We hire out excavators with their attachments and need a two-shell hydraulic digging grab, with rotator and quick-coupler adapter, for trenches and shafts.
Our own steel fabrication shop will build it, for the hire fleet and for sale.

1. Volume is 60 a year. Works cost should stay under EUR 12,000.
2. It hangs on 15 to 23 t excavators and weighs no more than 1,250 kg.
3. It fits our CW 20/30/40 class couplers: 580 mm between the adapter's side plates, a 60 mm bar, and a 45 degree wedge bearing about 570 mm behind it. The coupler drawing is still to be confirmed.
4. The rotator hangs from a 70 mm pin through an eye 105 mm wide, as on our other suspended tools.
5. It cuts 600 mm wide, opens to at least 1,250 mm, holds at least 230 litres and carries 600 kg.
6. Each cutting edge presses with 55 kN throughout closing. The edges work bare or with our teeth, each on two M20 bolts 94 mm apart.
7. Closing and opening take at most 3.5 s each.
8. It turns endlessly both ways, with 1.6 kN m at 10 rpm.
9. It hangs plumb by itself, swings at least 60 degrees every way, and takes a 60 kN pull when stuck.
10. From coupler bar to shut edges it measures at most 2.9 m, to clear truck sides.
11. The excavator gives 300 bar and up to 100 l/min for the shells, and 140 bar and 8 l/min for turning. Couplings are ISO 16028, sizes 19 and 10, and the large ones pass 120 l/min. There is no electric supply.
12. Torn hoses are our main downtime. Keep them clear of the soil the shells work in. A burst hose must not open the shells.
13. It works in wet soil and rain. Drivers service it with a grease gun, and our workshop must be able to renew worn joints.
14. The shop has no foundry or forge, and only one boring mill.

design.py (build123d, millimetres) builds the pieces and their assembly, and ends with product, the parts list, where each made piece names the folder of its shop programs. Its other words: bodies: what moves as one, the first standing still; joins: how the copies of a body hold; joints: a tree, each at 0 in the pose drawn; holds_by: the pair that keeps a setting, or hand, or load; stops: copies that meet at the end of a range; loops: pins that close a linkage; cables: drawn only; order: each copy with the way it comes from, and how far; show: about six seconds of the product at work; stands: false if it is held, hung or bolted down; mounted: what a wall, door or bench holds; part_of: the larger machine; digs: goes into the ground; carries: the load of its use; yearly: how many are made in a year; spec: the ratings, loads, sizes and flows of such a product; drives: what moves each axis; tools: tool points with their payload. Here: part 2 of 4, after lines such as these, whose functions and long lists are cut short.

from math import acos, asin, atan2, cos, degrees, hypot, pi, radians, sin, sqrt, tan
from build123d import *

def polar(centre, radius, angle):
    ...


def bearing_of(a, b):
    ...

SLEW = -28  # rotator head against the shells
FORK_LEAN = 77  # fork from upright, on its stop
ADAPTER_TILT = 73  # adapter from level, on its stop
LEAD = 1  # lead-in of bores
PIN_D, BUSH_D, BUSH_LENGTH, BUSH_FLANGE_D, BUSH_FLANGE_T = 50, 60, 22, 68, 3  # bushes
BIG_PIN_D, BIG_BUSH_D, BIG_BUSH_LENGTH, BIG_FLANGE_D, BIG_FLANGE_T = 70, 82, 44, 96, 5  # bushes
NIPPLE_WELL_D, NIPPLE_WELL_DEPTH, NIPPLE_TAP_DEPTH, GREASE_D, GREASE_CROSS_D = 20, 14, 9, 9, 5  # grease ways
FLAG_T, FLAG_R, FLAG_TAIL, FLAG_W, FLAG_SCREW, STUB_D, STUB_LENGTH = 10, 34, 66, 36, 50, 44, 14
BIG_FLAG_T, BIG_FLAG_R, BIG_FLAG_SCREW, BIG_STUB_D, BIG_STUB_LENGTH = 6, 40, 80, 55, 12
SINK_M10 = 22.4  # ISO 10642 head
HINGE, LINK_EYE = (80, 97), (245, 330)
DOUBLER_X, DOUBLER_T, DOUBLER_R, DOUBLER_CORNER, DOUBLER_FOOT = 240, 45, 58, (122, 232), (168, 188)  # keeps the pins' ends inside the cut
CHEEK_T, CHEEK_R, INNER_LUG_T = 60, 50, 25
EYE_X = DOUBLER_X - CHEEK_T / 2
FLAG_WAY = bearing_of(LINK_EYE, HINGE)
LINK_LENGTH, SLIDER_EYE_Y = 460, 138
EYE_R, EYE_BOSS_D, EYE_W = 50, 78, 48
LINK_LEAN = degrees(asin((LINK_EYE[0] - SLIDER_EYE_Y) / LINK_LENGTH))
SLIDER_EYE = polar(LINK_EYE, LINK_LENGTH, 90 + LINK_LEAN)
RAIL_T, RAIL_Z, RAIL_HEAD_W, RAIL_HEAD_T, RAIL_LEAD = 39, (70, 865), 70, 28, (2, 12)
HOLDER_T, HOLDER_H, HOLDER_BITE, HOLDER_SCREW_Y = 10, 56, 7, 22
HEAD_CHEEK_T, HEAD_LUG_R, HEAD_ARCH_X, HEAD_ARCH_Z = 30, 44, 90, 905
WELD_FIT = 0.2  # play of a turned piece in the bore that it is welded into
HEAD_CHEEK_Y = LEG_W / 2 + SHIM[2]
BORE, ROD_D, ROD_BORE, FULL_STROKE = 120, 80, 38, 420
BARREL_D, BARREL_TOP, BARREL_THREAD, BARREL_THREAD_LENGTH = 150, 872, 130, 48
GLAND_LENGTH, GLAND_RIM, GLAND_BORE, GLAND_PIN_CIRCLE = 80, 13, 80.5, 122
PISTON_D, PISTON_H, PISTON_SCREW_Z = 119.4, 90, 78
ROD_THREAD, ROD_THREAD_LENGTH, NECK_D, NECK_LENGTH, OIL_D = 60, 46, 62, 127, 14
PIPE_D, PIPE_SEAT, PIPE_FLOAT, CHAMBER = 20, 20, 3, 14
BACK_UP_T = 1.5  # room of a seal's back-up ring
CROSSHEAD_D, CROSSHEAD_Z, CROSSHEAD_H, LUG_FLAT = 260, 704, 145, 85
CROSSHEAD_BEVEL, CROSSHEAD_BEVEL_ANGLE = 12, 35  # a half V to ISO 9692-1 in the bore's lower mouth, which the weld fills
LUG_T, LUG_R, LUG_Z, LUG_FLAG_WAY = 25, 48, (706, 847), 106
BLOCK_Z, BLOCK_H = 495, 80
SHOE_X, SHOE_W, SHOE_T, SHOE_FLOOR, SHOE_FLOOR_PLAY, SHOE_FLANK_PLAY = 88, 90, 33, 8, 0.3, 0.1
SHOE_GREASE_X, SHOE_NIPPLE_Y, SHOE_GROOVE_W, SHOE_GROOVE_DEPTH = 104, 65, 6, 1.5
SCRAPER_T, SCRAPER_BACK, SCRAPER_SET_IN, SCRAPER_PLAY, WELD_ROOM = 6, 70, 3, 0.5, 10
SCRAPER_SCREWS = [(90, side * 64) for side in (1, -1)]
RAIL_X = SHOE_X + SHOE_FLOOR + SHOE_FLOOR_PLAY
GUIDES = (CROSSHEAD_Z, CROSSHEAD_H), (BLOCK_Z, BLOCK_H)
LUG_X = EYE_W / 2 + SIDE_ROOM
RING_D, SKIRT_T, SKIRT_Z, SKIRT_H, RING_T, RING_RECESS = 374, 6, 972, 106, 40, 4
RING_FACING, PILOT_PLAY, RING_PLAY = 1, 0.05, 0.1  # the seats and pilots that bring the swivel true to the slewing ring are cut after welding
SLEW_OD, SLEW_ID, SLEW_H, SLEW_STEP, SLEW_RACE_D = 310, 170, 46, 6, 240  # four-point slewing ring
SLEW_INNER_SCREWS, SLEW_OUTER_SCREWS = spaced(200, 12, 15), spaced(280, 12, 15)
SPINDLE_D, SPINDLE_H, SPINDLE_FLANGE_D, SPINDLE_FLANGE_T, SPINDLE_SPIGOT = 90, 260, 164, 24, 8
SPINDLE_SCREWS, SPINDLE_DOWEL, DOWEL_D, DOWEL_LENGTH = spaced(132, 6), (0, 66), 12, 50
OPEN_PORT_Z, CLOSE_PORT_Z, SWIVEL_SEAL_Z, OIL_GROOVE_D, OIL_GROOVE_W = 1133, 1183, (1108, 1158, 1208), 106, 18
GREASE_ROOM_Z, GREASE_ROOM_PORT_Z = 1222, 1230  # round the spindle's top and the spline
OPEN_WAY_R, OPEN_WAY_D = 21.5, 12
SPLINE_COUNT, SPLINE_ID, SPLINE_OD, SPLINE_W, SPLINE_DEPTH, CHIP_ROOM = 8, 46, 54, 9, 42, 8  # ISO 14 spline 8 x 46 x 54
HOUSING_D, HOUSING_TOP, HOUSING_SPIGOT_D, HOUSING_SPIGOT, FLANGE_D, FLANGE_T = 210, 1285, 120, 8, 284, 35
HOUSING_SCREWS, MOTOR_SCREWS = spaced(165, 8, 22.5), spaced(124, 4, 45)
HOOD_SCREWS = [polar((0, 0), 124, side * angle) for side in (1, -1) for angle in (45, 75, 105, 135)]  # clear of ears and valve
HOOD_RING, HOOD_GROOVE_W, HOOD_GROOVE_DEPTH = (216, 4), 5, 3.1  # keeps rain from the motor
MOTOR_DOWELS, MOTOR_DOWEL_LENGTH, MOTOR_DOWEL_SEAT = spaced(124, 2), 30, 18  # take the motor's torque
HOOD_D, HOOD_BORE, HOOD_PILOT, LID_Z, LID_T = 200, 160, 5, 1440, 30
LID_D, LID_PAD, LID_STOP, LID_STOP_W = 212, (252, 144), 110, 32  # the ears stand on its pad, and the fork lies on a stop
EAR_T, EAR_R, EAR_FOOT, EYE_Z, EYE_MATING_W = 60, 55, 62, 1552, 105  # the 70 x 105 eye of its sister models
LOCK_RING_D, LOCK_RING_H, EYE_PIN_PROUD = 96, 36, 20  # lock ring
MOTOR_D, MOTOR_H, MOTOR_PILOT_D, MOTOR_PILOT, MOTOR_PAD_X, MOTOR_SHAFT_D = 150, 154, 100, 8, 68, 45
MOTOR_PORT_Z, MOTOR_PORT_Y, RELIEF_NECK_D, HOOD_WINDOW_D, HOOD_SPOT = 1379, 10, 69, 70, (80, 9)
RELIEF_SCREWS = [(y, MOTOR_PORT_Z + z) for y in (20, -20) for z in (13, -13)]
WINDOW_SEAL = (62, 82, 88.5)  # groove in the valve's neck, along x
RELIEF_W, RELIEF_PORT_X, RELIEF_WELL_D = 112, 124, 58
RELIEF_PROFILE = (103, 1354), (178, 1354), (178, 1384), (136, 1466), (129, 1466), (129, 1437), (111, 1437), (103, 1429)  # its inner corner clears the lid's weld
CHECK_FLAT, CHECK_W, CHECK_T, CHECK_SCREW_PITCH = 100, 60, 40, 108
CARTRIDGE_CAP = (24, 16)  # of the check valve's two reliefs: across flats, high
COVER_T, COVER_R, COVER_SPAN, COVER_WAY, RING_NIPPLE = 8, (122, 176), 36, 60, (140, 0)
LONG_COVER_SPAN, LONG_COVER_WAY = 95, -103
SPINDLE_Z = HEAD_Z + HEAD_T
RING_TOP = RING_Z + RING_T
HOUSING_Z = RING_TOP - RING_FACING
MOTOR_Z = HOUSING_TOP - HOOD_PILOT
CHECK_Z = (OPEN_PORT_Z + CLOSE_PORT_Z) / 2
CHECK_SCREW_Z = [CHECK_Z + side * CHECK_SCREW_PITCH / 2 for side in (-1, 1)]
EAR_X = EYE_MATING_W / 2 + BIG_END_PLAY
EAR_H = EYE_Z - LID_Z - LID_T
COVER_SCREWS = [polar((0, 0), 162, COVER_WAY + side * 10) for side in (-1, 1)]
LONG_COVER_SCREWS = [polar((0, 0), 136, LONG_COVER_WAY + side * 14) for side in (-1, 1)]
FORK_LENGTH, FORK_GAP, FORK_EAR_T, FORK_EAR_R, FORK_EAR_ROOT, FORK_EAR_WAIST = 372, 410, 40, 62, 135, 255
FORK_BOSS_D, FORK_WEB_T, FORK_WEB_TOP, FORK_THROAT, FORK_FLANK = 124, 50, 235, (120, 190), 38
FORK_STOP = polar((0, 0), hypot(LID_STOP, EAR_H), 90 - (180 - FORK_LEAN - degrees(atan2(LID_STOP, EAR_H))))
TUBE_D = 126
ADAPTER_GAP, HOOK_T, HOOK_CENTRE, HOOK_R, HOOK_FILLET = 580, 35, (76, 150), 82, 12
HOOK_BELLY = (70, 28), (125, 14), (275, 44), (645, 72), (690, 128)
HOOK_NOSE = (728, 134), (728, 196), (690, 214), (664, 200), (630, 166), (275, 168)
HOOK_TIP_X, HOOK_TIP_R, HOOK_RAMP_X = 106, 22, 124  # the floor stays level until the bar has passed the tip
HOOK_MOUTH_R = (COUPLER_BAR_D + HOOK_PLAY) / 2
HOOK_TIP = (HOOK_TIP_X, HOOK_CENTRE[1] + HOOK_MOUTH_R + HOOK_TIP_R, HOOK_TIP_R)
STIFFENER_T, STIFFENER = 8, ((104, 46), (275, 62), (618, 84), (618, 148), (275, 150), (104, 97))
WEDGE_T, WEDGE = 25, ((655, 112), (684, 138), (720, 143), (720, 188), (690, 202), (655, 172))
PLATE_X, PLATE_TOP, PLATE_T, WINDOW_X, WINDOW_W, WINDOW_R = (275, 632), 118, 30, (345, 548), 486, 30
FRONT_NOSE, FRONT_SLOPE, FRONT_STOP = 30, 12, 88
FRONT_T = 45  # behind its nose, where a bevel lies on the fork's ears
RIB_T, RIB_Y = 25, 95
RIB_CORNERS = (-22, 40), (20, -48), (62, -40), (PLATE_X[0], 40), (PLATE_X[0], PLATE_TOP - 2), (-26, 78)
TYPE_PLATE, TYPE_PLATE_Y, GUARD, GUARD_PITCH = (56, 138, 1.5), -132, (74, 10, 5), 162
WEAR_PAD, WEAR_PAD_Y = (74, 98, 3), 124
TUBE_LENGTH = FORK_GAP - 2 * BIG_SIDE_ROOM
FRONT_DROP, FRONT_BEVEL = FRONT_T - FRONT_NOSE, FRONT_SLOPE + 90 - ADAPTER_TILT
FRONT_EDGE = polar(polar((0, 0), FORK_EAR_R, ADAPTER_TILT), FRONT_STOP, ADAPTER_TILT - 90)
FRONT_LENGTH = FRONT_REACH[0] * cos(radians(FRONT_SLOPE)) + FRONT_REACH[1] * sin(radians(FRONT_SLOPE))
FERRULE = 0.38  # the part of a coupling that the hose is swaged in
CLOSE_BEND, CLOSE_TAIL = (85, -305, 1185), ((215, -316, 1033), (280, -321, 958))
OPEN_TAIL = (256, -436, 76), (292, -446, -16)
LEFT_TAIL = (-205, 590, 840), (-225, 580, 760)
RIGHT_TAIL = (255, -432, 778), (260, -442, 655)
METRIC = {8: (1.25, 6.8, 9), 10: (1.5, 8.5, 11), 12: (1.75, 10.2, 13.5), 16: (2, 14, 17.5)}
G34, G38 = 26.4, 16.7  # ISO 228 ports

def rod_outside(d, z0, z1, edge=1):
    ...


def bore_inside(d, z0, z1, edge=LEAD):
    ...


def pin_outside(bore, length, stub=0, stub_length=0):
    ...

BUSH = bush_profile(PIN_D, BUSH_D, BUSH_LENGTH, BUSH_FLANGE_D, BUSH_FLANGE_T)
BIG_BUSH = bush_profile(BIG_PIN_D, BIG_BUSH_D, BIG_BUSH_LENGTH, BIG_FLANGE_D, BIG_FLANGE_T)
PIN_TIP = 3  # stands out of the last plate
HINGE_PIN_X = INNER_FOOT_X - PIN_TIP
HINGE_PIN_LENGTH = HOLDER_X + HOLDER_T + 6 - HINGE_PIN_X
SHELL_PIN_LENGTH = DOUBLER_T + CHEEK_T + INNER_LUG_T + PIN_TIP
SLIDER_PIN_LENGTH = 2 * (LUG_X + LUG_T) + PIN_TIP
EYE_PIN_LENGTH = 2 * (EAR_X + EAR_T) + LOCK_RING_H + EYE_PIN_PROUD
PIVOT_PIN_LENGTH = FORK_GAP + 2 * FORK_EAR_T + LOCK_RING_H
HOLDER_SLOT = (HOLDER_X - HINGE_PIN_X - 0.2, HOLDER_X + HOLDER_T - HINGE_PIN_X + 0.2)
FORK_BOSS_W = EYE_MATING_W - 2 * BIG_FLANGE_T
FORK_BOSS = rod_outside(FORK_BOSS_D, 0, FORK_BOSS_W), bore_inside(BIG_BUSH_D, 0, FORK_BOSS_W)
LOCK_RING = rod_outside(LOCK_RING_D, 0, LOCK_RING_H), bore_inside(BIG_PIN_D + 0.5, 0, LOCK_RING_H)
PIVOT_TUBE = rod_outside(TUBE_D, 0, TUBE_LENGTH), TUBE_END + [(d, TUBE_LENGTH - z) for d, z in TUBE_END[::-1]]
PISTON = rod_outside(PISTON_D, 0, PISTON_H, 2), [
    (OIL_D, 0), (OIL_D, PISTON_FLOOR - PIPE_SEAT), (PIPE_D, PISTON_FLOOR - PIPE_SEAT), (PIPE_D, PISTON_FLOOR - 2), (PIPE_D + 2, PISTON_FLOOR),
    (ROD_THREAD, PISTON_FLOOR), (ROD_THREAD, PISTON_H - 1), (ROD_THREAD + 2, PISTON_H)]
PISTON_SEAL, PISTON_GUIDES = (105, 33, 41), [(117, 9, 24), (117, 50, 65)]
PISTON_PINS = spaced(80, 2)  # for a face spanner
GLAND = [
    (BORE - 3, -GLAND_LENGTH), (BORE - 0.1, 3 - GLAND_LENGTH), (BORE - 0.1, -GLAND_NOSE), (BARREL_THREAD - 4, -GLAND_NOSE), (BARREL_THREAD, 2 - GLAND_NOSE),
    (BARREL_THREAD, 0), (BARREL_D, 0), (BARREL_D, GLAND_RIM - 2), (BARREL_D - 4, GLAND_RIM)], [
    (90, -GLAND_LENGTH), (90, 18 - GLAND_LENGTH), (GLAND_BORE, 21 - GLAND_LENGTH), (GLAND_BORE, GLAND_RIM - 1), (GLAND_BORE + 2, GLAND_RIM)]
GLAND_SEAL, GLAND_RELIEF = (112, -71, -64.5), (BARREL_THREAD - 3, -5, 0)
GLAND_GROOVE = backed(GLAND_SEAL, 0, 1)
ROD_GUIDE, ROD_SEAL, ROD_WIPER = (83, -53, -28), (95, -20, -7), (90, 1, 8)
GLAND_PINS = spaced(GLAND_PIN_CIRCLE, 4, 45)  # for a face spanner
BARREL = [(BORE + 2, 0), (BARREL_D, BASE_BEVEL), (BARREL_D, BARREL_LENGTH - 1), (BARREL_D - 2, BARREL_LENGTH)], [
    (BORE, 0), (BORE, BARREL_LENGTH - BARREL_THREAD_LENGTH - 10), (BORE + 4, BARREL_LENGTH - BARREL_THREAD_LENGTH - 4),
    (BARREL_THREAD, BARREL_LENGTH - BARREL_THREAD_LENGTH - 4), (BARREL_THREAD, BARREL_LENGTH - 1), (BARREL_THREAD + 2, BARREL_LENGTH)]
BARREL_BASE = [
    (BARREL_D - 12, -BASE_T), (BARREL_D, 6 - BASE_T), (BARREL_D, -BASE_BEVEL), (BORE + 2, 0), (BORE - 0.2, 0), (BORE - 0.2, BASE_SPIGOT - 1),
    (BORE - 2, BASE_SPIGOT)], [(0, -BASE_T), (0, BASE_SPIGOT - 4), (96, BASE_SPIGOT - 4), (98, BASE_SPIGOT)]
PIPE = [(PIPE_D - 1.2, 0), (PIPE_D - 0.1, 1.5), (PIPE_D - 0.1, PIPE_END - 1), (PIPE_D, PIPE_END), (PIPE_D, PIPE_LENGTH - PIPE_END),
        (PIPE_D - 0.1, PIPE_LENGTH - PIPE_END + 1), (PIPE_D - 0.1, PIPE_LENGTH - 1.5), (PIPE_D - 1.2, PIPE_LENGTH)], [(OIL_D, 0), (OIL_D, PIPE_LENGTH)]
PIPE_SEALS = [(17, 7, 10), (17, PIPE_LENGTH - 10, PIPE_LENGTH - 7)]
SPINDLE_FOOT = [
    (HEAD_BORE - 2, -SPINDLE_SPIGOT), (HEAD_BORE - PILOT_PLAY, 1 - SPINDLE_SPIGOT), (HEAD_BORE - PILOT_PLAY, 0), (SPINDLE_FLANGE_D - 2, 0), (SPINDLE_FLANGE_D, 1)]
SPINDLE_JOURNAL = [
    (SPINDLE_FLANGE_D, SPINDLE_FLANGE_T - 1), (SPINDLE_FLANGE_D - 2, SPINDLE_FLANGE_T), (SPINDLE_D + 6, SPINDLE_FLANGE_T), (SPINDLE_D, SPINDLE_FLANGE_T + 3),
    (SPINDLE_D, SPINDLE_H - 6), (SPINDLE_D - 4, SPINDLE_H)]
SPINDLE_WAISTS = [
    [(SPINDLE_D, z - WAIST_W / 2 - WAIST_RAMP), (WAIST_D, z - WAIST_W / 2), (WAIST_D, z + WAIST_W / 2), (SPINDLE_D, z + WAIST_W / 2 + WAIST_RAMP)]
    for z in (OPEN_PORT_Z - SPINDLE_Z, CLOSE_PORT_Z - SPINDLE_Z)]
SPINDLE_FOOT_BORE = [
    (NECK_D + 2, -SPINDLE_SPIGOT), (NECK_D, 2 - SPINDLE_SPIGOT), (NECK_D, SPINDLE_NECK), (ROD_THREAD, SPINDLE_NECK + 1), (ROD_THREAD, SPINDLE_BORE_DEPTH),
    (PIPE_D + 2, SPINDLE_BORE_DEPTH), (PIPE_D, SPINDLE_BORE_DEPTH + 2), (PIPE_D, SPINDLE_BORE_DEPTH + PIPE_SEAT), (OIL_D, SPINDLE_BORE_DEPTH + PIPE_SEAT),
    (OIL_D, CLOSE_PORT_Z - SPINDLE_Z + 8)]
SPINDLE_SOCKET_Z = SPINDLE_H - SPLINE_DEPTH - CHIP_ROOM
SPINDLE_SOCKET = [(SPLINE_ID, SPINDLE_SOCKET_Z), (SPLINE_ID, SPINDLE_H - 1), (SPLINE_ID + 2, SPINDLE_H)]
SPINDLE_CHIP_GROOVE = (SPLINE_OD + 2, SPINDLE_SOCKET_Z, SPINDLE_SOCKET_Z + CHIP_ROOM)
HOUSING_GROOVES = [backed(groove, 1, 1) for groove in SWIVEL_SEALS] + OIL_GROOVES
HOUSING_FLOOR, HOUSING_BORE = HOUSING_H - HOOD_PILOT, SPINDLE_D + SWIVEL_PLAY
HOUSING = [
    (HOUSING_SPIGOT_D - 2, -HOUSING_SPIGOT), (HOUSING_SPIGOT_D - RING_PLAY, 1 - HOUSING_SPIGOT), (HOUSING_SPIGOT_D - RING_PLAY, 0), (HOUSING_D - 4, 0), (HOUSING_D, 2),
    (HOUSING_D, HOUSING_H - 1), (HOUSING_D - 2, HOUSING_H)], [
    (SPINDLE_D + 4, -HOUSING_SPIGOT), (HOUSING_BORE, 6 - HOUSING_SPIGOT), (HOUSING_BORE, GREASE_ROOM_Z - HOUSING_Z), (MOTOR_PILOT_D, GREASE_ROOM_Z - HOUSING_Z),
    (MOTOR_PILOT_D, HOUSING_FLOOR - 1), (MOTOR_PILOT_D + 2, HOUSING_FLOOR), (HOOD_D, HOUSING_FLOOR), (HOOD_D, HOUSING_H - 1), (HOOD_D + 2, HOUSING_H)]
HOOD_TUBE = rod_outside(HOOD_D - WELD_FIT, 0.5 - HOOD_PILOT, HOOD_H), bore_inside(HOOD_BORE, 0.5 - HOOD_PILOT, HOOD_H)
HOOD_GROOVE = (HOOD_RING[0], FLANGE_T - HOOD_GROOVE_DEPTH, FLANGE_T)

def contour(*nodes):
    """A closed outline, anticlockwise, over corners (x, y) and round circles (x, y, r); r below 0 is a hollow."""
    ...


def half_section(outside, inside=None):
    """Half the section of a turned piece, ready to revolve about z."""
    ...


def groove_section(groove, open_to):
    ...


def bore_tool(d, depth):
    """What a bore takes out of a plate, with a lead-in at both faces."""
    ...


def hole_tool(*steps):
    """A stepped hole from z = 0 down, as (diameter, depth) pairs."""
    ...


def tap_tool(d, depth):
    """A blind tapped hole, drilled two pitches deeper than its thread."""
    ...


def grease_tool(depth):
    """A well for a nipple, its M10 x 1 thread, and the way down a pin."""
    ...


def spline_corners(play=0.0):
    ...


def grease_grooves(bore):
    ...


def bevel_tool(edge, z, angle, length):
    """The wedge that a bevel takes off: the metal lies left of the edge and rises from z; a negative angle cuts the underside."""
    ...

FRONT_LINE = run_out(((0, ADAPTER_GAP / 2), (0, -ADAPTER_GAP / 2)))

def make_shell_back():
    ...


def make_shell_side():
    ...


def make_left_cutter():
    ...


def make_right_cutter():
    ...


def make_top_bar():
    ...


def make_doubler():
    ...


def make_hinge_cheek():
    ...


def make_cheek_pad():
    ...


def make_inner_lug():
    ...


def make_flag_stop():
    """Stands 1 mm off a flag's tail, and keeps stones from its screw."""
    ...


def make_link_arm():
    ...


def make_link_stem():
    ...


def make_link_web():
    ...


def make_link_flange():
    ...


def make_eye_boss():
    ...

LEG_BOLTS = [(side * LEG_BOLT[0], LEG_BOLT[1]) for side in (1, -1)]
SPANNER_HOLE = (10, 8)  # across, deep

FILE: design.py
def make_piston():
    with BuildPart() as part:
        revolve(half_section(*PISTON), Axis.Z)
        for groove in (PISTON_SEAL, *PISTON_GUIDES):
            revolve(groove_section(groove, BORE), Axis.Z, mode=Mode.SUBTRACT)
        with Locations(Plane.YZ.offset(BORE / 2)):
            with Locations((0, PISTON_SCREW_Z)):
                add(hole_tool((10, BORE / 2)), mode=Mode.SUBTRACT)
        with Locations([Pos(*p) * Rot(180, 0, 0) for p in PISTON_PINS]):
            add(hole_tool(SPANNER_HOLE), mode=Mode.SUBTRACT)
    return part.part


def make_gland():
    with BuildPart() as part:
        revolve(half_section(*GLAND), Axis.Z)
        revolve(groove_section(GLAND_GROOVE, BORE), Axis.Z, mode=Mode.SUBTRACT)
        revolve(groove_section(GLAND_RELIEF, BARREL_THREAD), Axis.Z, mode=Mode.SUBTRACT)
        for groove in (ROD_GUIDE, ROD_SEAL, ROD_WIPER):
            revolve(groove_section(groove, ROD_D), Axis.Z, mode=Mode.SUBTRACT)
        with Locations([(*p, GLAND_RIM) for p in GLAND_PINS]):
            add(hole_tool(SPANNER_HOLE), mode=Mode.SUBTRACT)
    return part.part


def make_barrel():
    with BuildPart() as part:
        revolve(half_section(*BARREL), Axis.Z)
    return part.part


def make_barrel_base():
    with BuildPart() as part:
        revolve(half_section(*BARREL_BASE), Axis.Z)
    return part.part


SCRAPER_TAP_DEPTH, JAW_GAP, GUIDE_BORE = 17, SHOE_W + 0.05, BARREL_D + 0.3
GUIDE_SCREWS = [(side * x, y) for side in (1, -1) for x, y in SCRAPER_SCREWS]
BLOCK_BORE = bore_inside(GUIDE_BORE, 0, BLOCK_H)
CROSSHEAD_BORE = [
    (GUIDE_BORE + 2 * CROSSHEAD_BEVEL * tan(radians(CROSSHEAD_BEVEL_ANGLE)), 0), (GUIDE_BORE, CROSSHEAD_BEVEL), *bore_inside(GUIDE_BORE, 0, CROSSHEAD_H)[2:]]


def guide_outline(jaw_stock=0):
    with BuildSketch() as sketch:
        Circle(CROSSHEAD_D / 2)
        Rectangle(CROSSHEAD_D, 2 * LUG_FLAT, mode=Mode.INTERSECT)
        with Locations([(side * (SHOE_X + jaw_stock + CROSSHEAD_D / 2), 0) for side in (1, -1)]):
            Rectangle(CROSSHEAD_D, JAW_GAP - 2 * jaw_stock, mode=Mode.SUBTRACT)
    return sketch.sketch


def guide_ring(height, bore):
    """A ring on the barrel, with a pair of jaws for each shoe and a nipple's well in each jaw."""
    well = LUG_FLAT - SHOE_NIPPLE_Y
    with BuildPart() as part:
        extrude(guide_outline(), height)
        revolve(half_section(bore), Axis.Z, mode=Mode.SUBTRACT)
        with Locations(Pos(0, 0, height), Rot(180, 0, 0)):
            with Locations(GUIDE_SCREWS):
                add(tap_tool(8, SCRAPER_TAP_DEPTH), mode=Mode.SUBTRACT)
        with Locations([Plane((x * SHOE_GREASE_X, y * LUG_FLAT, height / 2), z_dir=(0, y, 0)) for x in (1, -1) for y in (1, -1)]):
            add(hole_tool((NIPPLE_WELL_D, well), (10, well + NIPPLE_TAP_DEPTH), (GREASE_D, LUG_FLAT)), mode=Mode.SUBTRACT)
    return part.part


def make_crosshead():
    return guide_ring(CROSSHEAD_H, CROSSHEAD_BORE)


def make_guide_block():
    return guide_ring(BLOCK_H, BLOCK_BORE)


SLIDER_FLAG_SCREW = polar(SLIDER_EYE, FLAG_SCREW, LUG_FLAG_WAY)


def make_slider_lug():
    with BuildPart() as part:
        extrude(contour((LUG_FLAT, LUG_Z[0]), (LUG_FLAT + 12, LUG_Z[0]), (*SLIDER_EYE, LUG_R), (LUG_FLAT + 22, LUG_Z[1]), (LUG_FLAT, LUG_Z[1])), LUG_T)
        with Locations(SLIDER_EYE):
            add(bore_tool(PIN_D, LUG_T), mode=Mode.SUBTRACT)
        with Locations(SLIDER_FLAG_SCREW):
            Hole(10 / 2)
    return part.part


SHOE_CHANNEL = RAIL_HEAD_W + 2 * SHOE_FLANK_PLAY


def bronze_shoe(length):
    """A channel with a grease groove across its three faces. With a scraper off, it slides out along the rail."""
    with BuildPart() as part:
        Box(SHOE_W, length, SHOE_T, align=(Align.CENTER, Align.CENTER, Align.MIN))
        with Locations((0, 0, SHOE_FLOOR)):
            Box(SHOE_CHANNEL, length, SHOE_T, align=(Align.CENTER, Align.CENTER, Align.MIN), mode=Mode.SUBTRACT)
        with BuildSketch(Plane.XY.offset(SHOE_FLOOR - SHOE_GROOVE_DEPTH)):
            SlotOverall(SHOE_CHANNEL + 2 * SHOE_GROOVE_DEPTH, SHOE_GROOVE_W)
        extrude(amount=SHOE_T, mode=Mode.SUBTRACT)
        with Locations(Plane((SHOE_W / 2, 0, SHOE_GREASE_X - SHOE_X), z_dir=(1, 0, 0))):
            add(hole_tool((GREASE_CROSS_D, SHOE_W)), mode=Mode.SUBTRACT)
    return part.part


def make_guide_shoe():
    return bronze_shoe(CROSSHEAD_H)


def make_lower_shoe():
    return bronze_shoe(BLOCK_H)


def make_scraper():
    """Clamps a shoe's end, and pushes the soil off the rail."""
    with BuildPart() as part:
        with BuildSketch():
            with Locations((SCRAPER_BACK, 0)):
                Rectangle(SHOE_X + SHOE_T - SCRAPER_BACK, 2 * (LUG_FLAT - SCRAPER_SET_IN), align=(Align.MIN, Align.CENTER))
            Circle(CROSSHEAD_D / 2 - SCRAPER_SET_IN, mode=Mode.INTERSECT)
            Circle(BARREL_D / 2 + WELD_ROOM, mode=Mode.SUBTRACT)
            with Locations((RAIL_X - SCRAPER_PLAY, 0)):
                Rectangle(RAIL_T, RAIL_HEAD_W + 2 * SCRAPER_PLAY, align=(Align.MIN, Align.CENTER), mode=Mode.SUBTRACT)
            with Locations(SCRAPER_SCREWS):
                Circle(METRIC[8][2] / 2, mode=Mode.SUBTRACT)
        extrude(amount=SCRAPER_T)
    return part.part


def make_feed_pipe():
    with BuildPart() as part:
        revolve(half_section(*PIPE), Axis.Z)
        for groove in PIPE_SEALS:
            revolve(groove_section(groove, PIPE_D), Axis.Z, mode=Mode.SUBTRACT)
    return part.part


# ---- Rotator
def make_spindle():
    inside = SPINDLE_FOOT_BORE + [(0, SPINDLE_FOOT_BORE[-1][1]), (0, SPINDLE_SOCKET_Z)] + SPINDLE_SOCKET
    with BuildPart() as part:
        revolve(half_section(SPINDLE_FOOT + SPINDLE_JOURNAL, inside), Axis.Z)
        for waist in SPINDLE_WAISTS:
            revolve(half_section([(SPINDLE_FLANGE_D, z) for _, z in waist[::3]], waist), Axis.Z, mode=Mode.SUBTRACT)
        revolve(groove_section(SPINDLE_CHIP_GROOVE, SPLINE_ID - 1), Axis.Z, mode=Mode.SUBTRACT)
        with BuildSketch(Plane.XY.offset(SPINDLE_H)):
            Polygon(spline_corners(), align=None)
        extrude(amount=-SPLINE_DEPTH, mode=Mode.SUBTRACT)
        with Locations(Pos(OPEN_WAY_R, 0) * Rot(180, 0, 0)):
            add(hole_tool((OPEN_WAY_D, OPEN_PORT_Z - SPINDLE_Z + 7)), mode=Mode.SUBTRACT)
        with Locations(Plane.YZ.offset(SPINDLE_D / 2)):
            with Locations((0, OPEN_PORT_Z - SPINDLE_Z)):
                add(hole_tool((OPEN_WAY_D, SPINDLE_D / 2 - OPEN_WAY_R)), mode=Mode.SUBTRACT)
            with Locations((0, CLOSE_PORT_Z - SPINDLE_Z)):
                add(hole_tool((OIL_D, SPINDLE_D / 2)), mode=Mode.SUBTRACT)
        with Locations([(*p, SPINDLE_FLANGE_T) for p in SPINDLE_SCREWS]):
            add(hole_tool((METRIC[12][2], SPINDLE_FLANGE_T)), mode=Mode.SUBTRACT)
        with Locations((*SPINDLE_DOWEL, SPINDLE_FLANGE_T)):
            add(hole_tool((DOWEL_D, SPINDLE_FLANGE_T)), mode=Mode.SUBTRACT)
    return part.part


HEAD_WELL_M12, HEAD_WELL_M16 = (20, 13), (26, 17)  # counterbores for ISO 4762
RING_PLATE_D, RING_SEAT = RING_D - 2 * SKIRT_T, (SLEW_RACE_D - 10, SLEW_OD + RING_PLAY)
HOUSING_SEAT_D = HOUSING_D + 4
COVER_TAP_DEPTH, FLUSH_HOLE, FLUSH_D = 16, polar((0, 0), 166, COVER_WAY), 14  # to wash out the skirt


def make_ring_plate():
    inside = bore_inside(HOUSING_SPIGOT_D, -LEAD, RING_T - RING_FACING)[1:] + [(HOUSING_SEAT_D, RING_T - RING_FACING), (HOUSING_SEAT_D, RING_T)]
    with BuildPart() as part:
        revolve(half_section([(RING_PLATE_D, 0), (RING_PLATE_D, RING_T)], inside), Axis.Z)
        seat = [(RING_SEAT[1] + 2 * LEAD, 0), (RING_SEAT[1], LEAD), (RING_SEAT[1], RING_RECESS)]
        revolve(half_section(seat, [(RING_SEAT[0], 0), (RING_SEAT[0], RING_RECESS)]), Axis.Z, mode=Mode.SUBTRACT)
        with Locations((0, 0, RING_T)):
            with Locations(SLEW_OUTER_SCREWS):
                add(hole_tool(HEAD_WELL_M12, (METRIC[12][2], RING_T)), mode=Mode.SUBTRACT)
            with Locations(HOUSING_SCREWS):
                Hole(16 / 2)
            with Locations(COVER_SCREWS + LONG_COVER_SCREWS):
                add(tap_tool(10, COVER_TAP_DEPTH), mode=Mode.SUBTRACT)
            with Locations(FLUSH_HOLE):
                Hole(FLUSH_D / 2)
            with Locations(RING_NIPPLE):
                add(hole_tool((10, NIPPLE_TAP_DEPTH), (GREASE_D, RING_T)), mode=Mode.SUBTRACT)
    return part.part


def make_skirt():
    with BuildPart() as part:
        with BuildSketch():
            Circle(RING_D / 2)
            Circle(RING_PLATE_D / 2, mode=Mode.SUBTRACT)
        extrude(amount=SKIRT_H)
    return part.part


def cover_outline(way, span):
    with BuildSketch() as sketch:
        with BuildLine():
            arcs = [CenterArc((0, 0), r, way - span / 2, span) for r in COVER_R]
            Line(arcs[0] @ 0, arcs[1] @ 0)
            Line(arcs[0] @ 1, arcs[1] @ 1)
        make_face()
    return sketch.sketch


def make_ring_cover():
    with BuildPart() as part:
        extrude(cover_outline(COVER_WAY, COVER_SPAN), COVER_T, dir=(0, 0, 1))
        with Locations(COVER_SCREWS):
            Hole(METRIC[10][2] / 2)
    return part.part


def make_long_cover():
    with BuildPart() as part:
        extrude(cover_outline(LONG_COVER_WAY, LONG_COVER_SPAN), COVER_T, dir=(0, 0, 1))
        with Locations([(*p, COVER_T) for p in LONG_COVER_SCREWS]):
            CounterSinkHole(METRIC[10][2] / 2, SINK_M10 / 2, counter_sink_angle=90)
    return part.part


MOTOR_TAP_DEPTH, CHECK_TAP_DEPTH, CHECK_FLAT_H = 23, 17, 140


def make_swivel_housing():
    with BuildPart() as part:
        revolve(half_section(*HOUSING), Axis.Z)
        for groove in HOUSING_GROOVES:
            revolve(groove_section(groove, SPINDLE_D), Axis.Z, mode=Mode.SUBTRACT)
        with Locations([Plane((side * HOUSING_D / 2, 0, GREASE_ROOM_PORT_Z - HOUSING_Z), z_dir=(side, 0, 0)) for side in (1, -1)]):
            add(hole_tool((10, NIPPLE_TAP_DEPTH), (GREASE_D, HOUSING_D / 2)), mode=Mode.SUBTRACT)
        with Locations((0, 0, HOUSING_FLOOR)):
            with Locations(HOUSING_SCREWS):
                add(hole_tool(HEAD_WELL_M16, (METRIC[16][2], HOUSING_FLOOR)), mode=Mode.SUBTRACT)
            with Locations(MOTOR_SCREWS):
                add(tap_tool(12, MOTOR_TAP_DEPTH), mode=Mode.SUBTRACT)
            with Locations(MOTOR_DOWELS):
                add(hole_tool((DOWEL_D, MOTOR_DOWEL_SEAT + 2), (DOWEL_D - 0.3, MOTOR_DOWEL_SEAT + 3)), mode=Mode.SUBTRACT)
        with Locations(Plane.XZ.offset(CHECK_FLAT)):
            with Locations((0, CHECK_Z - HOUSING_Z)):
                Box(HOUSING_D, CHECK_FLAT_H, HOUSING_D, align=(Align.CENTER, Align.CENTER, Align.MIN), mode=Mode.SUBTRACT)
            with Locations([(0, z - HOUSING_Z) for z in (OPEN_PORT_Z, CLOSE_PORT_Z)]):
                add(hole_tool((OIL_D, CHECK_FLAT)), mode=Mode.SUBTRACT)
            with Locations([(0, z - HOUSING_Z) for z in CHECK_SCREW_Z]):
                add(tap_tool(10, CHECK_TAP_DEPTH), mode=Mode.SUBTRACT)
    return part.part


def make_hood_tube():
    with BuildPart() as part:
        revolve(half_section(*HOOD_TUBE), Axis.Z)
        with Locations(Plane((0, 0, MOTOR_PORT_Z - HOUSING_TOP), z_dir=(1, 0, 0))):
            add(bore_tool(HOOD_WINDOW_D, HOOD_D / 2 - HOOD_SPOT[1]), mode=Mode.SUBTRACT)
            with Locations((0, 0, HOOD_D / 2)):
                add(hole_tool(HOOD_SPOT), mode=Mode.SUBTRACT)
    return part.part


def screw_flange(bore, hole):
    with BuildPart() as part:
        with BuildSketch():
            Circle(FLANGE_D / 2)
            Circle(bore / 2, mode=Mode.SUBTRACT)
        extrude(amount=FLANGE_T)
        with Locations(HOOD_SCREWS):
            Hole(hole / 2)
    return part.part


HOUSING_FLANGE_BORE = HOUSING_D + WELD_FIT


def make_housing_flange():
    with BuildPart() as part:
        add(screw_flange(HOUSING_FLANGE_BORE, 16))
        revolve(groove_section(HOOD_GROOVE, HOOD_RING[0] + 2 * HOOD_GROOVE_W), Axis.Z, mode=Mode.SUBTRACT)
    return part.part


def make_hood_flange():
    return screw_flange(HOOD_D, METRIC[16][2])


def make_hood_lid():
    """It leaves a straight way down to each of the hood's screws."""
    with BuildPart() as part:
        with BuildSketch():
            Circle(LID_D / 2)
            Rectangle(*LID_PAD)
            Rectangle(LID_STOP_W, 2 * LID_STOP)
        extrude(amount=LID_T)
    return part.part


def make_hood_ear():
    with BuildPart() as part:
        extrude(contour((-EAR_FOOT, -EAR_H), (EAR_FOOT, -EAR_H), (0, 0, EAR_R)), EAR_T)
        add(bore_tool(BIG_PIN_D, EAR_T), mode=Mode.SUBTRACT)
    return part.part


def make_lock_ring():
    with BuildPart() as part:
        revolve(half_section(*LOCK_RING), Axis.Z)
        with Locations(Plane((0, 0, LOCK_RING_H / 2), z_dir=(1, 0, 0))):
            Hole(METRIC[12][2] / 2)
    return part.part


# ---- Fork
BOSS_WELL_DEPTH = 4  # seat of its nipple


def make_fork_boss():
    with BuildPart() as part:
        revolve(half_section(*FORK_BOSS), Axis.Z)
        with Locations(Plane((FORK_BOSS_D / 2, 0, FORK_BOSS_W / 2), z_dir=(1, 0, 0))):
            add(hole_tool((NIPPLE_WELL_D, BOSS_WELL_DEPTH), (10, BOSS_WELL_DEPTH + NIPPLE_TAP_DEPTH), (GREASE_D, FORK_BOSS_D / 2)), mode=Mode.SUBTRACT)
    return part.part


def make_fork_web():
    half = FORK_GAP / 2
    along = lambda y: (y, FORK_STOP[1] + (y - FORK_STOP[0]) * tan(radians(FORK_FLANK)))
    right = [(FORK_BOSS_D / 2 - 14, 0), along(FORK_BOSS_D / 2 + 10), along(half), (half, FORK_WEB_TOP), (half - 25, FORK_WEB_TOP), FORK_THROAT]
    with BuildPart() as part:
        with BuildSketch():
            add(contour(*right, *[(-y, z) for y, z in right[::-1]]))
            Circle(FORK_BOSS_D / 2, mode=Mode.SUBTRACT)
        extrude(amount=FORK_WEB_T)
    return part.part


PIVOT_BOLT, STUD_LENGTH = (0, FORK_LENGTH - BIG_FLAG_SCREW), 60


def make_fork_ear():
    right = [(FORK_WEB_T / 2 + 15, FORK_EAR_ROOT), (FORK_EAR_R, FORK_EAR_WAIST)]
    with BuildPart() as part:
        extrude(contour(*right, (0, FORK_LENGTH, FORK_EAR_R), *[(-x, z) for x, z in right[::-1]]), FORK_EAR_T)
        with Locations((0, FORK_LENGTH)):
            add(bore_tool(BIG_PIN_D, FORK_EAR_T), mode=Mode.SUBTRACT)
        with Locations(PIVOT_BOLT):
            Hole(16 / 2)
    return part.part


# ---- Adapter
def make_hook_plate():
    mouth = [(x, HOOK_CENTRE[1], -HOOK_MOUTH_R) for x in (HOOK_RAMP_X, HOOK_CENTRE[0])]
    with BuildPart() as part:
        with BuildSketch() as outline:
            add(contour(*HOOK_BELLY, *HOOK_NOSE, *mouth, HOOK_TIP, (*HOOK_CENTRE, HOOK_R)))
            fillet([outline.vertices().sort_by_distance((*p, 0))[0] for p in (HOOK_BELLY[-1], HOOK_NOSE[-2])], HOOK_FILLET)
        extrude(amount=HOOK_T)
    return part.part


def make_hook_stiffener():
    with BuildPart() as part:
        extrude(contour(*STIFFENER), STIFFENER_T)
    return part.part


def make_wedge_pad():
    with BuildPart() as part:
        extrude(contour(*WEDGE), WEDGE_T)
    return part.part


def make_window_plate():
    with BuildPart() as part:
        with BuildSketch():
            with Locations((sum(PLATE_X) / 2, 0)):
                Rectangle(PLATE_X[1] - PLATE_X[0], ADAPTER_GAP)
            with Locations((sum(WINDOW_X) / 2, 0)):
                RectangleRounded(WINDOW_X[1] - WINDOW_X[0], WINDOW_W, WINDOW_R, mode=Mode.SUBTRACT)
        extrude(amount=PLATE_T)
    return part.part


def make_front_plate():
    with BuildPart() as part:
        Box(FRONT_LENGTH, ADAPTER_GAP, FRONT_T, align=(Align.MIN, Align.CENTER, Align.MIN))
        add(bevel_tool(FRONT_LINE, FRONT_DROP, -FRONT_BEVEL, FRONT_T), mode=Mode.SUBTRACT)
    return part.part


def make_rib():
    low, high, end = -FRONT_DROP - 0.2, FRONT_NOSE + 0.2, 2 * FRONT_LENGTH
    slot = contour((0, -0.2), (FRONT_DROP / tan(radians(FRONT_BEVEL)), low), (end, low), (end, high), (0, high))
    with BuildPart() as part:
        with BuildSketch():
            add(contour(*RIB_CORNERS))
            Circle(TUBE_D / 2, mode=Mode.SUBTRACT)
            with Locations(Pos(*FRONT_EDGE) * Rot(0, 0, FRONT_SLOPE)):
                add(slot, mode=Mode.SUBTRACT)
        extrude(amount=RIB_T)
    return part.part


def make_pivot_tube():
    with BuildPart() as part:
        revolve(half_section(*PIVOT_TUBE), Axis.Z)
        with Locations(Plane((TUBE_D / 2, 0, TUBE_LENGTH / 2), z_dir=(1, 0, 0))):
            add(grease_tool(TUBE_D / 2), mode=Mode.SUBTRACT)
    return part.part


def make_type_plate():
    with BuildPart() as part:
        with BuildSketch():
            RectangleRounded(*TYPE_PLATE[:2], 4)
        extrude(amount=TYPE_PLATE[2])
    return part.part


def make_plate_guard():
    with BuildPart() as part:
        Box(*GUARD, align=(Align.CENTER, Align.CENTER, Align.MIN))
    return part.part


def make_wear_pad():
    with BuildPart() as part:
        Box(*WEAR_PAD, align=(Align.CENTER, Align.CENTER, Align.MIN))
    return part.part


# ---- Pins, flags and bushes
def grooved_bush(outside, inside):
    with BuildPart() as part:
        revolve(half_section(outside, inside), Axis.Z)
        with BuildSketch():
            Polygon(grease_grooves(inside[1][0]), align=None)
        extrude(amount=-inside[0][1], both=True, mode=Mode.SUBTRACT)
    return part.part


def make_bush():
    return grooved_bush(*BUSH)

def make_big_bush():
    return grooved_bush(*BIG_BUSH)


def greased_pin(outside, grease_z):
    """A pin with a nipple's well in its outer end, and a way that comes out between its two bushes."""
    top, d = outside[-1][1], outside[1][0]
    with BuildPart() as part:
        revolve(half_section(outside), Axis.Z)
        with Locations((0, 0, top)):
            add(grease_tool(top - grease_z + GREASE_CROSS_D), mode=Mode.SUBTRACT)
        with Locations(Plane((d / 2, 0, grease_z), z_dir=(1, 0, 0))):
            add(hole_tool((GREASE_CROSS_D, d / 2)), mode=Mode.SUBTRACT)
    return part.part


HINGE_PIN = pin_outside(PIN_D, HINGE_PIN_LENGTH), EYE_X - HINGE_PIN_X
SHELL_PIN = pin_outside(PIN_D, SHELL_PIN_LENGTH, STUB_D - 0.2, STUB_LENGTH), PIN_TIP + INNER_LUG_T + CHEEK_T / 2
SLIDER_PIN = pin_outside(PIN_D, SLIDER_PIN_LENGTH, STUB_D - 0.2, STUB_LENGTH), PIN_TIP + LUG_T + LUG_X
EYE_PIN = pin_outside(BIG_PIN_D, EYE_PIN_LENGTH)
PIVOT_PIN = pin_outside(BIG_PIN_D, PIVOT_PIN_LENGTH, BIG_STUB_D - 0.2, BIG_STUB_LENGTH)


def make_hinge_pin():
    with BuildPart() as part:
        add(greased_pin(*HINGE_PIN))
        with Locations((PIN_D / 2 - HOLDER_BITE, 0, HOLDER_SLOT[0])):
            Box(PIN_D, PIN_D, HOLDER_SLOT[1] - HOLDER_SLOT[0], align=(Align.MIN, Align.CENTER, Align.MIN), mode=Mode.SUBTRACT)
    return part.part


def make_shell_pin():
    return greased_pin(*SHELL_PIN)


def make_slider_pin():
    return greased_pin(*SLIDER_PIN)


def cross_bolted_pin(outside):
    with BuildPart() as part:
        revolve(half_section(outside), Axis.Z)
        with Locations(Plane((0, 0, LOCK_RING_H / 2), z_dir=(1, 0, 0))):
            Hole(METRIC[12][2] / 2)
    return part.part


def make_eye_pin():
    return cross_bolted_pin(EYE_PIN)


def make_pivot_pin():
    return cross_bolted_pin(PIVOT_PIN)


def make_flag():
    with BuildPart() as part:
        extrude(contour((0, 0, FLAG_R), (FLAG_TAIL, -FLAG_W / 2), (FLAG_TAIL, FLAG_W / 2)), FLAG_T)
        Hole(STUB_D / 2)
        with Locations((FLAG_SCREW, 0, FLAG_T)):
            CounterSinkHole(METRIC[10][2] / 2, SINK_M10 / 2, counter_sink_angle=90)
    return part.part


def make_big_flag():
    with BuildPart() as part:
        extrude(contour((0, 0, BIG_FLAG_R), (BIG_FLAG_SCREW, 0, 24)), BIG_FLAG_T)
        Hole(BIG_STUB_D / 2)
        with Locations((BIG_FLAG_SCREW, 0)):
            Hole(METRIC[16][2] / 2)
    return part.part


# ---- Bought parts
UP = (Align.CENTER, Align.CENTER, Align.MIN)
HEXAGONS = {10: (16, 6.4, 8.4), 12: (18, 7.5, 10.8), 16: (24, 10, 14.8), 36: (55, 22.5, 31)}  # across flats, head, nut
SOCKETS = {8: (13, 6), 10: (16, 8), 12: (18, 10), 16: (24, 14)}  # head, key


def hexagon(across, z0, z1):
    """A hexagon with its corners turned off."""
    corner, edge = across / cos(radians(30)), across * 0.05
    with BuildPart() as part:
        with BuildSketch(Plane.XY.offset(z0)):
            RegularPolygon(across / 2, 6, major_radius=False)
        extrude(amount=z1 - z0)
        revolve(half_section([(across - 0.6, z0), (corner + 0.5, z0 + edge), (corner + 0.5, z1 - edge), (across - 0.6, z1)]), Axis.Z, mode=Mode.INTERSECT)
    return part.part


def socket_screw(d, length):
    head, key = SOCKETS[d]
    with BuildPart() as part:
        revolve(half_section([(d - 1.2, -length), (d, 0.6 - length), (d, 0), (head, 0), (head, 0.9 * d), (head - 0.2 * d, d)]), Axis.Z)
        with BuildSketch(Plane.XY.offset(d)):
            RegularPolygon(key / 2, 6, major_radius=False)
        extrude(amount=-0.55 * d, mode=Mode.SUBTRACT)
    return part.part


def sunk_screw(d, length):
    with BuildPart() as part:
        revolve(half_section([(0.8 * d, -length), (d, 0.1 * d - length), (d, -0.62 * d), (2.24 * d, 0)]), Axis.Z)
        with BuildSketch():
            RegularPolygon(0.3 * d, 6, major_radius=False)
        extrude(amount=-0.44 * d, mode=Mode.SUBTRACT)
    return part.part


def set_screw(d, length):
    with BuildPart() as part:
        revolve(half_section([(d - 1.2, -length), (d, 0.6 - length), (d, 0)]), Axis.Z)
        with BuildSketch():
            RegularPolygon(d / 4, 6, major_radius=False)
        extrude(amount=-0.47 * d, mode=Mode.SUBTRACT)
    return part.part


def hex_bolt(d, length):
    with BuildPart() as part:
        revolve(half_section([(d - 1.2, -length), (d, 0.6 - length), (d, 0)]), Axis.Z)
        add(hexagon(HEXAGONS[d][0], 0, HEXAGONS[d][1]))
    return part.part


def fitted_bolt(d, shank, length, thread_length):
    plain = thread_length - length
    with BuildPart() as part:
        revolve(half_section([(d - 4, -length), (d, 2 - length), (d, plain), (shank, plain + 1), (shank, 0)]), Axis.Z)
        add(hexagon(HEXAGONS[d][0], 0, HEXAGONS[d][1]))
    return part.part


def lock_nut(d, collar):
    """Its collar grips the thread."""
    across, _, high = HEXAGONS[d]
    with BuildPart() as part:
        add(hexagon(across, 0, high))
        revolve(half_section([(0.94 * across, high), (0.8 * across, high + collar)]), Axis.Z)
        Hole(d / 2)
    return part.part


def dowel(d, length):
    with BuildPart() as part:
        revolve(half_section(rod_outside(d, 0, length, d / 10)), Axis.Z)
    return part.part


def shim_ring(bore, across, thickness):
    with BuildPart() as part:
        Cylinder(across / 2, thickness, align=UP)
        Hole(bore / 2)
    return part.part


def back_up_ring(bore, across):
    return shim_ring(bore, across, BACK_UP_T - 0.1)


def grease_vent():
    with BuildPart() as part:
        revolve(half_section([(10, -5.5), (10, 0), (7, 0), (7, 7)]), Axis.Z)
        add(hexagon(11, 0, 5))
    return part.part


def grease_nipple():
    with BuildPart() as part:
        revolve(half_section([(10, -5.5), (10, 0), (6, 0), (6, 5), (4.8, 6.5), (6.5, 8.5), (4.5, 10.5)]), Axis.Z)
        add(hexagon(11, 0, 4))
    return part.part


def o_ring(bore, cord):
    with BuildPart() as part:
        Torus((bore + cord) / 2, cord / 2)
    return part.part


def band(groove, runs_on, squeeze=0.0):
    """A seal or guide ring for that groove, as it is before fitting: squeeze is the part of its depth that is taken up."""
    root, z0, z1 = groove
    lip = root + (runs_on - root) / (1 - squeeze)
    half = (z1 - z0) / 2 - 0.1
    crest = half * (1 - 6 * squeeze)
    with BuildPart() as part:
        revolve(half_section([(lip, -crest), (lip, crest)], [(root, -half), (root, half)]), Axis.Z)
    return part.part


def raceway(d, z0, z1):
    middle = SLEW_H / 2
    return [(d - 4, z0), (d - 4, middle - 6), (d + 12, middle), (d - 4, middle + 6), (d - 4, z1)]


def slewing_inner_ring():
    top = SLEW_H - SLEW_STEP
    with BuildPart() as part:
        revolve(half_section(raceway(SLEW_RACE_D, 0, top), bore_inside(SLEW_ID, 0, top)), Axis.Z)
        with Locations([(*p, top) for p in SLEW_INNER_SCREWS]):
            add(hole_tool(HEAD_WELL_M12, (METRIC[12][2], top)), mode=Mode.SUBTRACT)
    return part.part


def slewing_outer_ring():
    with BuildPart() as part:
        revolve(half_section(rod_outside(SLEW_OD, SLEW_STEP, SLEW_H), raceway(SLEW_RACE_D + 0.2, SLEW_STEP, SLEW_H)), Axis.Z)
        with Locations(SLEW_OUTER_SCREWS):
            Hole(12 / 2)
        with Locations((*RING_NIPPLE, SLEW_H)):  # the mouth of its grease way
            add(hole_tool((GREASE_D, SLEW_H / 2)), mode=Mode.SUBTRACT)
    return part.part


RELIEF_SCREW_DEPTH = 18


def motor_case():
    pilot, bore = MOTOR_PILOT_D - 0.1, MOTOR_SHAFT_D + 0.1
    outside = [(pilot - 1.9, -MOTOR_PILOT), (pilot, 1 - MOTOR_PILOT), (pilot, 0), (MOTOR_D, 0), (MOTOR_D, MOTOR_H - 3), (MOTOR_D - 6, MOTOR_H)]
    with BuildPart() as part:
        revolve(half_section(outside, [(bore, -MOTOR_PILOT), (bore, 40), (70, 40), (70, 60), (0, 60), (0, MOTOR_H)]), Axis.Z)
        with Locations([(*p, MOTOR_H) for p in MOTOR_SCREWS]):
            add(hole_tool(HEAD_WELL_M12, (METRIC[12][2], MOTOR_H)), mode=Mode.SUBTRACT)
        with Locations([Rot(180, 0, 90) * Pos(*p) for p in MOTOR_DOWELS]):
            add(hole_tool((DOWEL_D + 0.04, MOTOR_DOWEL_LENGTH - MOTOR_DOWEL_SEAT + 2)), mode=Mode.SUBTRACT)
        with Locations(Plane.YZ.offset(MOTOR_PAD_X)):
            with Locations((0, MOTOR_PORT_Z - MOTOR_Z)):
                Box(MOTOR_D, RELIEF_NECK_D + 10, MOTOR_D, align=UP, mode=Mode.SUBTRACT)
            with Locations([(side * MOTOR_PORT_Y, MOTOR_PORT_Z - MOTOR_Z) for side in (1, -1)]):
                add(hole_tool((10, 25)), mode=Mode.SUBTRACT)
            with Locations([(y, z - MOTOR_Z) for y, z in RELIEF_SCREWS]):
                add(hole_tool((8, RELIEF_SCREW_DEPTH)), mode=Mode.SUBTRACT)
    return part.part


def motor_shaft():
    spindle_top = SPINDLE_Z + SPINDLE_H - MOTOR_Z
    with BuildPart() as part:
        with BuildSketch(Plane.XY.offset(spindle_top)):
            Polygon(spline_corners(0.05), align=None)
        extrude(amount=2 - SPLINE_DEPTH)
        revolve(half_section([(MOTOR_SHAFT_D, spindle_top), (MOTOR_SHAFT_D, 40.1), (69, 40.1), (69, 59.9)]), Axis.Z)
    return part.part


PORT_DEPTH = 16
RELIEF_SCREW_X = MOTOR_PAD_X + 100 - 14  # seat of the M8 x 100 screws


def relief_neck():
    with BuildPart() as part:
        revolve(half_section([(RELIEF_NECK_D - 2, MOTOR_PAD_X), (RELIEF_NECK_D, MOTOR_PAD_X + 1), (RELIEF_NECK_D, RELIEF_PROFILE[0][0])]), Axis.Z)
        revolve(groove_section(WINDOW_SEAL, RELIEF_NECK_D), Axis.Z, mode=Mode.SUBTRACT)
    return part.part


def relief_valve():
    low, high = RELIEF_PROFILE[2:4]
    slope = radians(bearing_of(low, high) - 90)
    with BuildPart() as part:
        with BuildSketch(Plane.XZ):
            Polygon(*RELIEF_PROFILE, align=None)
        extrude(amount=RELIEF_W / 2, both=True)
        fillet([e for e in part.edges() if abs(e.center().Y) > RELIEF_W / 2 - 1 and e.center().X > high[0] + 8 and e.center().Z > RELIEF_PROFILE[0][1] + 1], 10)
        with Locations(Plane((0, 0, MOTOR_PORT_Z), z_dir=(1, 0, 0))):
            add(relief_neck())
        with Locations(Plane(((low[0] + high[0]) / 2, 0, (low[1] + high[1]) / 2), z_dir=(cos(slope), 0, sin(slope)))):
            add(hole_tool((RELIEF_WELL_D, 9)), mode=Mode.SUBTRACT)
            add(hexagon(22, -9, 0))
        with Locations([Plane((low[0], *p), z_dir=(1, 0, 0)) for p in RELIEF_SCREWS]):
            add(hole_tool((15, low[0] - RELIEF_SCREW_X), (METRIC[8][2], low[0])), mode=Mode.SUBTRACT)
        for side in (1, -1):
            with Locations(Plane((MOTOR_PAD_X, side * MOTOR_PORT_Y, MOTOR_PORT_Z), z_dir=(-1, 0, 0))):
                add(hole_tool((17, 1.5), (10, RELIEF_PORT_X - MOTOR_PAD_X + 6)), mode=Mode.SUBTRACT)
            with Locations(Plane((RELIEF_PORT_X, side * RELIEF_W / 2, MOTOR_PORT_Z), z_dir=(0, side, 0))):
                add(hole_tool((G38, PORT_DEPTH), (9, RELIEF_W / 2 - MOTOR_PORT_Y)), mode=Mode.SUBTRACT)
    return part.part


CHECK_PORTS = [(0, z - CHECK_Z) for z in (OPEN_PORT_Z, CLOSE_PORT_Z)]
CHECK_SCREW_SEAT = 27


def check_valve():
    with BuildPart() as part:
        with BuildSketch():
            RectangleRounded(CHECK_W, CHECK_FLAT_H - 4, 24)
        extrude(amount=CHECK_T)
        with Locations([Plane((side * CHECK_W / 2, 0, CHECK_T / 2), z_dir=(side, 0, 0)) for side in (1, -1)]):
            add(hexagon(CARTRIDGE_CAP[0], 0, CARTRIDGE_CAP[1]))
        with Locations([(*p, CHECK_T) for p in CHECK_PORTS]):
            add(hole_tool((G34, PORT_DEPTH), (OIL_D, CHECK_T)), mode=Mode.SUBTRACT)
        with Locations([Pos(*p) * Rot(180, 0, 0) for p in CHECK_PORTS]):
            add(hole_tool((23, 1.9)), mode=Mode.SUBTRACT)
        with Locations([(0, z - CHECK_Z, CHECK_T) for z in CHECK_SCREW_Z]):
            add(hole_tool((18, CHECK_T - CHECK_SCREW_SEAT), (METRIC[10][2], CHECK_T)), mode=Mode.SUBTRACT)
    return part.part


def hose_end(thread, across, ferrule, length, bore):
    with BuildPart() as part:
        revolve(half_section([(thread, -13), (thread, 5), (ferrule - 5, 5), (ferrule - 5, 13), (ferrule, 15), (ferrule, length)], [(bore, -13), (bore, length)]), Axis.Z)
        add(hexagon(across, 0, 11))
        Cylinder(bore / 2, 2 * length, mode=Mode.SUBTRACT)
    return part.part


def coupling(d, length, hose_d):
    """A flat-face coupling on its swaged ferrule; the hose leaves at z = 0."""
    steps = [(0.82, 0), (0.82, 0.4), (0.72, 0.4), (0.72, 0.43), (0.94, 0.43), (0.94, 0.68), (0.8, 0.68), (0.8, 0.71), (1, 0.71), (1, 0.98), (0.94, 1)]
    inside = [(hose_d, 0), (hose_d, FERRULE * length), (0.3 * d, FERRULE * length), (0.3 * d, 0.9 * length), (0.7 * d, 0.9 * length), (0.7 * d, length)]
    with BuildPart() as part:
        revolve(half_section([(f * d, g * length) for f, g in steps], inside), Axis.Z)
        add(hexagon(0.94 * d, 0.12 * length, 0.3 * length))
        Cylinder(hose_d / 2, FERRULE * length, align=UP, mode=Mode.SUBTRACT)
    return part.part


# ---- Places
HALVES = [Rot(0, 0, 0), Rot(0, 0, 180)]  # far and near shell and link; right and left leg
LINKS = [half * Pos(0, *LINK_EYE) * Rot(LINK_LEAN, 0, 0) for half in HALVES]
STATOR = Rot(0, 0, SLEW)
FORK = STATOR * Pos(0, 0, EYE_Z) * Rot(FORK_LEAN, 0, 0)
ADAPTER = FORK * Pos(0, 0, FORK_LENGTH) * Rot(0, ADAPTER_TILT, 0)
FLIP = Rot(180, 0, 0)


def at_x(x):
    return Plane.YZ.offset(x).location


def at_y(y):
    """For a piece drawn in x and z, which is built toward -y."""
    return Plane.XZ.offset(-y).location


def pair_x(x, t):
    return [at_x(x), at_x(-x - t)]


def pair_y(y, t):
    return [at_y(y + t), at_y(-y)]


def outward(side, x, at, way=0):
    """At the point (y, z) on the face x of that side: z points outward, x along way."""
    return Plane((side * x, *at), x_dir=(0, cos(radians(way)), sin(radians(way))), z_dir=(side, 0, 0)).location


def both_ends(middle, width):
    return [middle * turn * Pos(0, 0, width / 2) for turn in (Rot(0, 0, 0), FLIP)]


def middle_of(groove, z):
    return Pos(0, 0, z + (groove[1] + groove[2]) / 2)


def heading(a, b):
    return Plane(a, z_dir=Vector(b) - Vector(a)).location


SIDES = (1, -1)
THICK_COUPLINGS = [heading(*CLOSE_TAIL), ADAPTER * heading(*OPEN_TAIL)]
THIN_COUPLINGS = [heading(*LEFT_TAIL), heading(*RIGHT_TAIL)]
HINGE_PINS = [half * outward(side, HINGE_PIN_X, HINGE, 180) for half in HALVES for side in SIDES]
SHELL_FLAGS = [half * outward(side, DOUBLER_X + DOUBLER_T, LINK_EYE, FLAG_WAY) for half in HALVES for side in SIDES]
SLIDER_FLAGS = [half * outward(1, LUG_X + LUG_T, SLIDER_EYE, LUG_FLAG_WAY) for half in HALVES]
LINK_EYES = [link * at_x(x) * Pos(0, s) for link in LINKS for x, s in ((EYE_X, 0), (-EYE_X, 0), (0, LINK_LENGTH))]
HINGE_EYES = [half * at_x(side * EYE_X) * Pos(*HINGE) for half in HALVES for side in SIDES]
LINK_BUSHES = [p for eye in LINK_EYES for p in both_ends(eye, EYE_W)]
HINGE_BUSHES = [p for eye in HINGE_EYES for p in both_ends(eye, CHEEK_T)]
SHOES = [[half * at_x(SHOE_X) * Pos(0, z + height / 2) for half in HALVES] for z, height in GUIDES]
SCRAPERS = [half * end for z, height in GUIDES for half in HALVES for end in (Pos(0, 0, z + height), Pos(0, 0, z) * FLIP)]
EYE_PIN_AT = STATOR * outward(1, -EAR_X - EAR_T - LOCK_RING_H, (0, EYE_Z))
PIVOT_FLAG = FORK * Plane((0, FORK_GAP / 2 + FORK_EAR_T, FORK_LENGTH), x_dir=(0, 0, -1), z_dir=(0, 1, 0)).location
PIVOT_PIN_AT = PIVOT_FLAG * Pos(0, 0, -PIVOT_PIN_LENGTH) * Rot(0, 0, 180)
TUBE_AT = ADAPTER * Plane((0, 0, 0), x_dir=(0, 0, -1), z_dir=(0, 1, 0)).location
BOSS_AT = FORK * outward(1, 0, (0, 0), 270)
BIG_BUSHES = both_ends(TUBE_AT, TUBE_LENGTH) + both_ends(BOSS_AT, FORK_BOSS_W)
LEG_BOLT_ENDS = [both_ends(at_y(0) * Pos(*p), 2 * (HEAD_CHEEK_Y + HEAD_CHEEK_T)) for p in LEG_BOLTS]  # head, nut
HOUSING_AT = STATOR * Rot(0, 0, -90)
CHECK_AT = HOUSING_AT * at_y(-CHECK_FLAT) * Pos(0, CHECK_Z)
THICK_ENDS = [CHECK_AT * Pos(*p, CHECK_T) for p in CHECK_PORTS]
THIN_ENDS = [STATOR * Plane((RELIEF_PORT_X, side * RELIEF_W / 2, MOTOR_PORT_Z), z_dir=(0, side, 0)).location for side in SIDES]
NIPPLES = [
    *[pin * Pos(0, 0, HINGE_PIN_LENGTH - NIPPLE_WELL_DEPTH) for pin in HINGE_PINS],
    *[flag * Pos(0, 0, STUB_LENGTH - NIPPLE_WELL_DEPTH) for flag in SHELL_FLAGS + SLIDER_FLAGS],
    BOSS_AT * at_x(FORK_BOSS_D / 2 - BOSS_WELL_DEPTH),
    TUBE_AT * at_x(TUBE_D / 2 - NIPPLE_WELL_DEPTH),
    STATOR * Pos(*RING_NIPPLE, RING_TOP),
    HOUSING_AT * outward(-1, HOUSING_D / 2, (0, GREASE_ROOM_PORT_Z)),
    *[Plane((x * SHOE_GREASE_X, y * SHOE_NIPPLE_Y, z + height / 2), z_dir=(0, y, 0)).location for y in SIDES for x in SIDES for z, height in GUIDES]]

if __name__ == "__main__":
    shell_back, shell_side, top_bar = make_shell_back(), make_shell_side(), make_top_bar()
    left_cutter, right_cutter, flag_stop = make_left_cutter(), make_right_cutter(), make_flag_stop()
    doubler, hinge_cheek, cheek_pad, inner_lug = make_doubler(), make_hinge_cheek(), make_cheek_pad(), make_inner_lug()
    link_arm, link_stem, link_web, link_flange, eye_boss = make_link_arm(), make_link_stem(), make_link_web(), make_link_flange(), make_eye_boss()
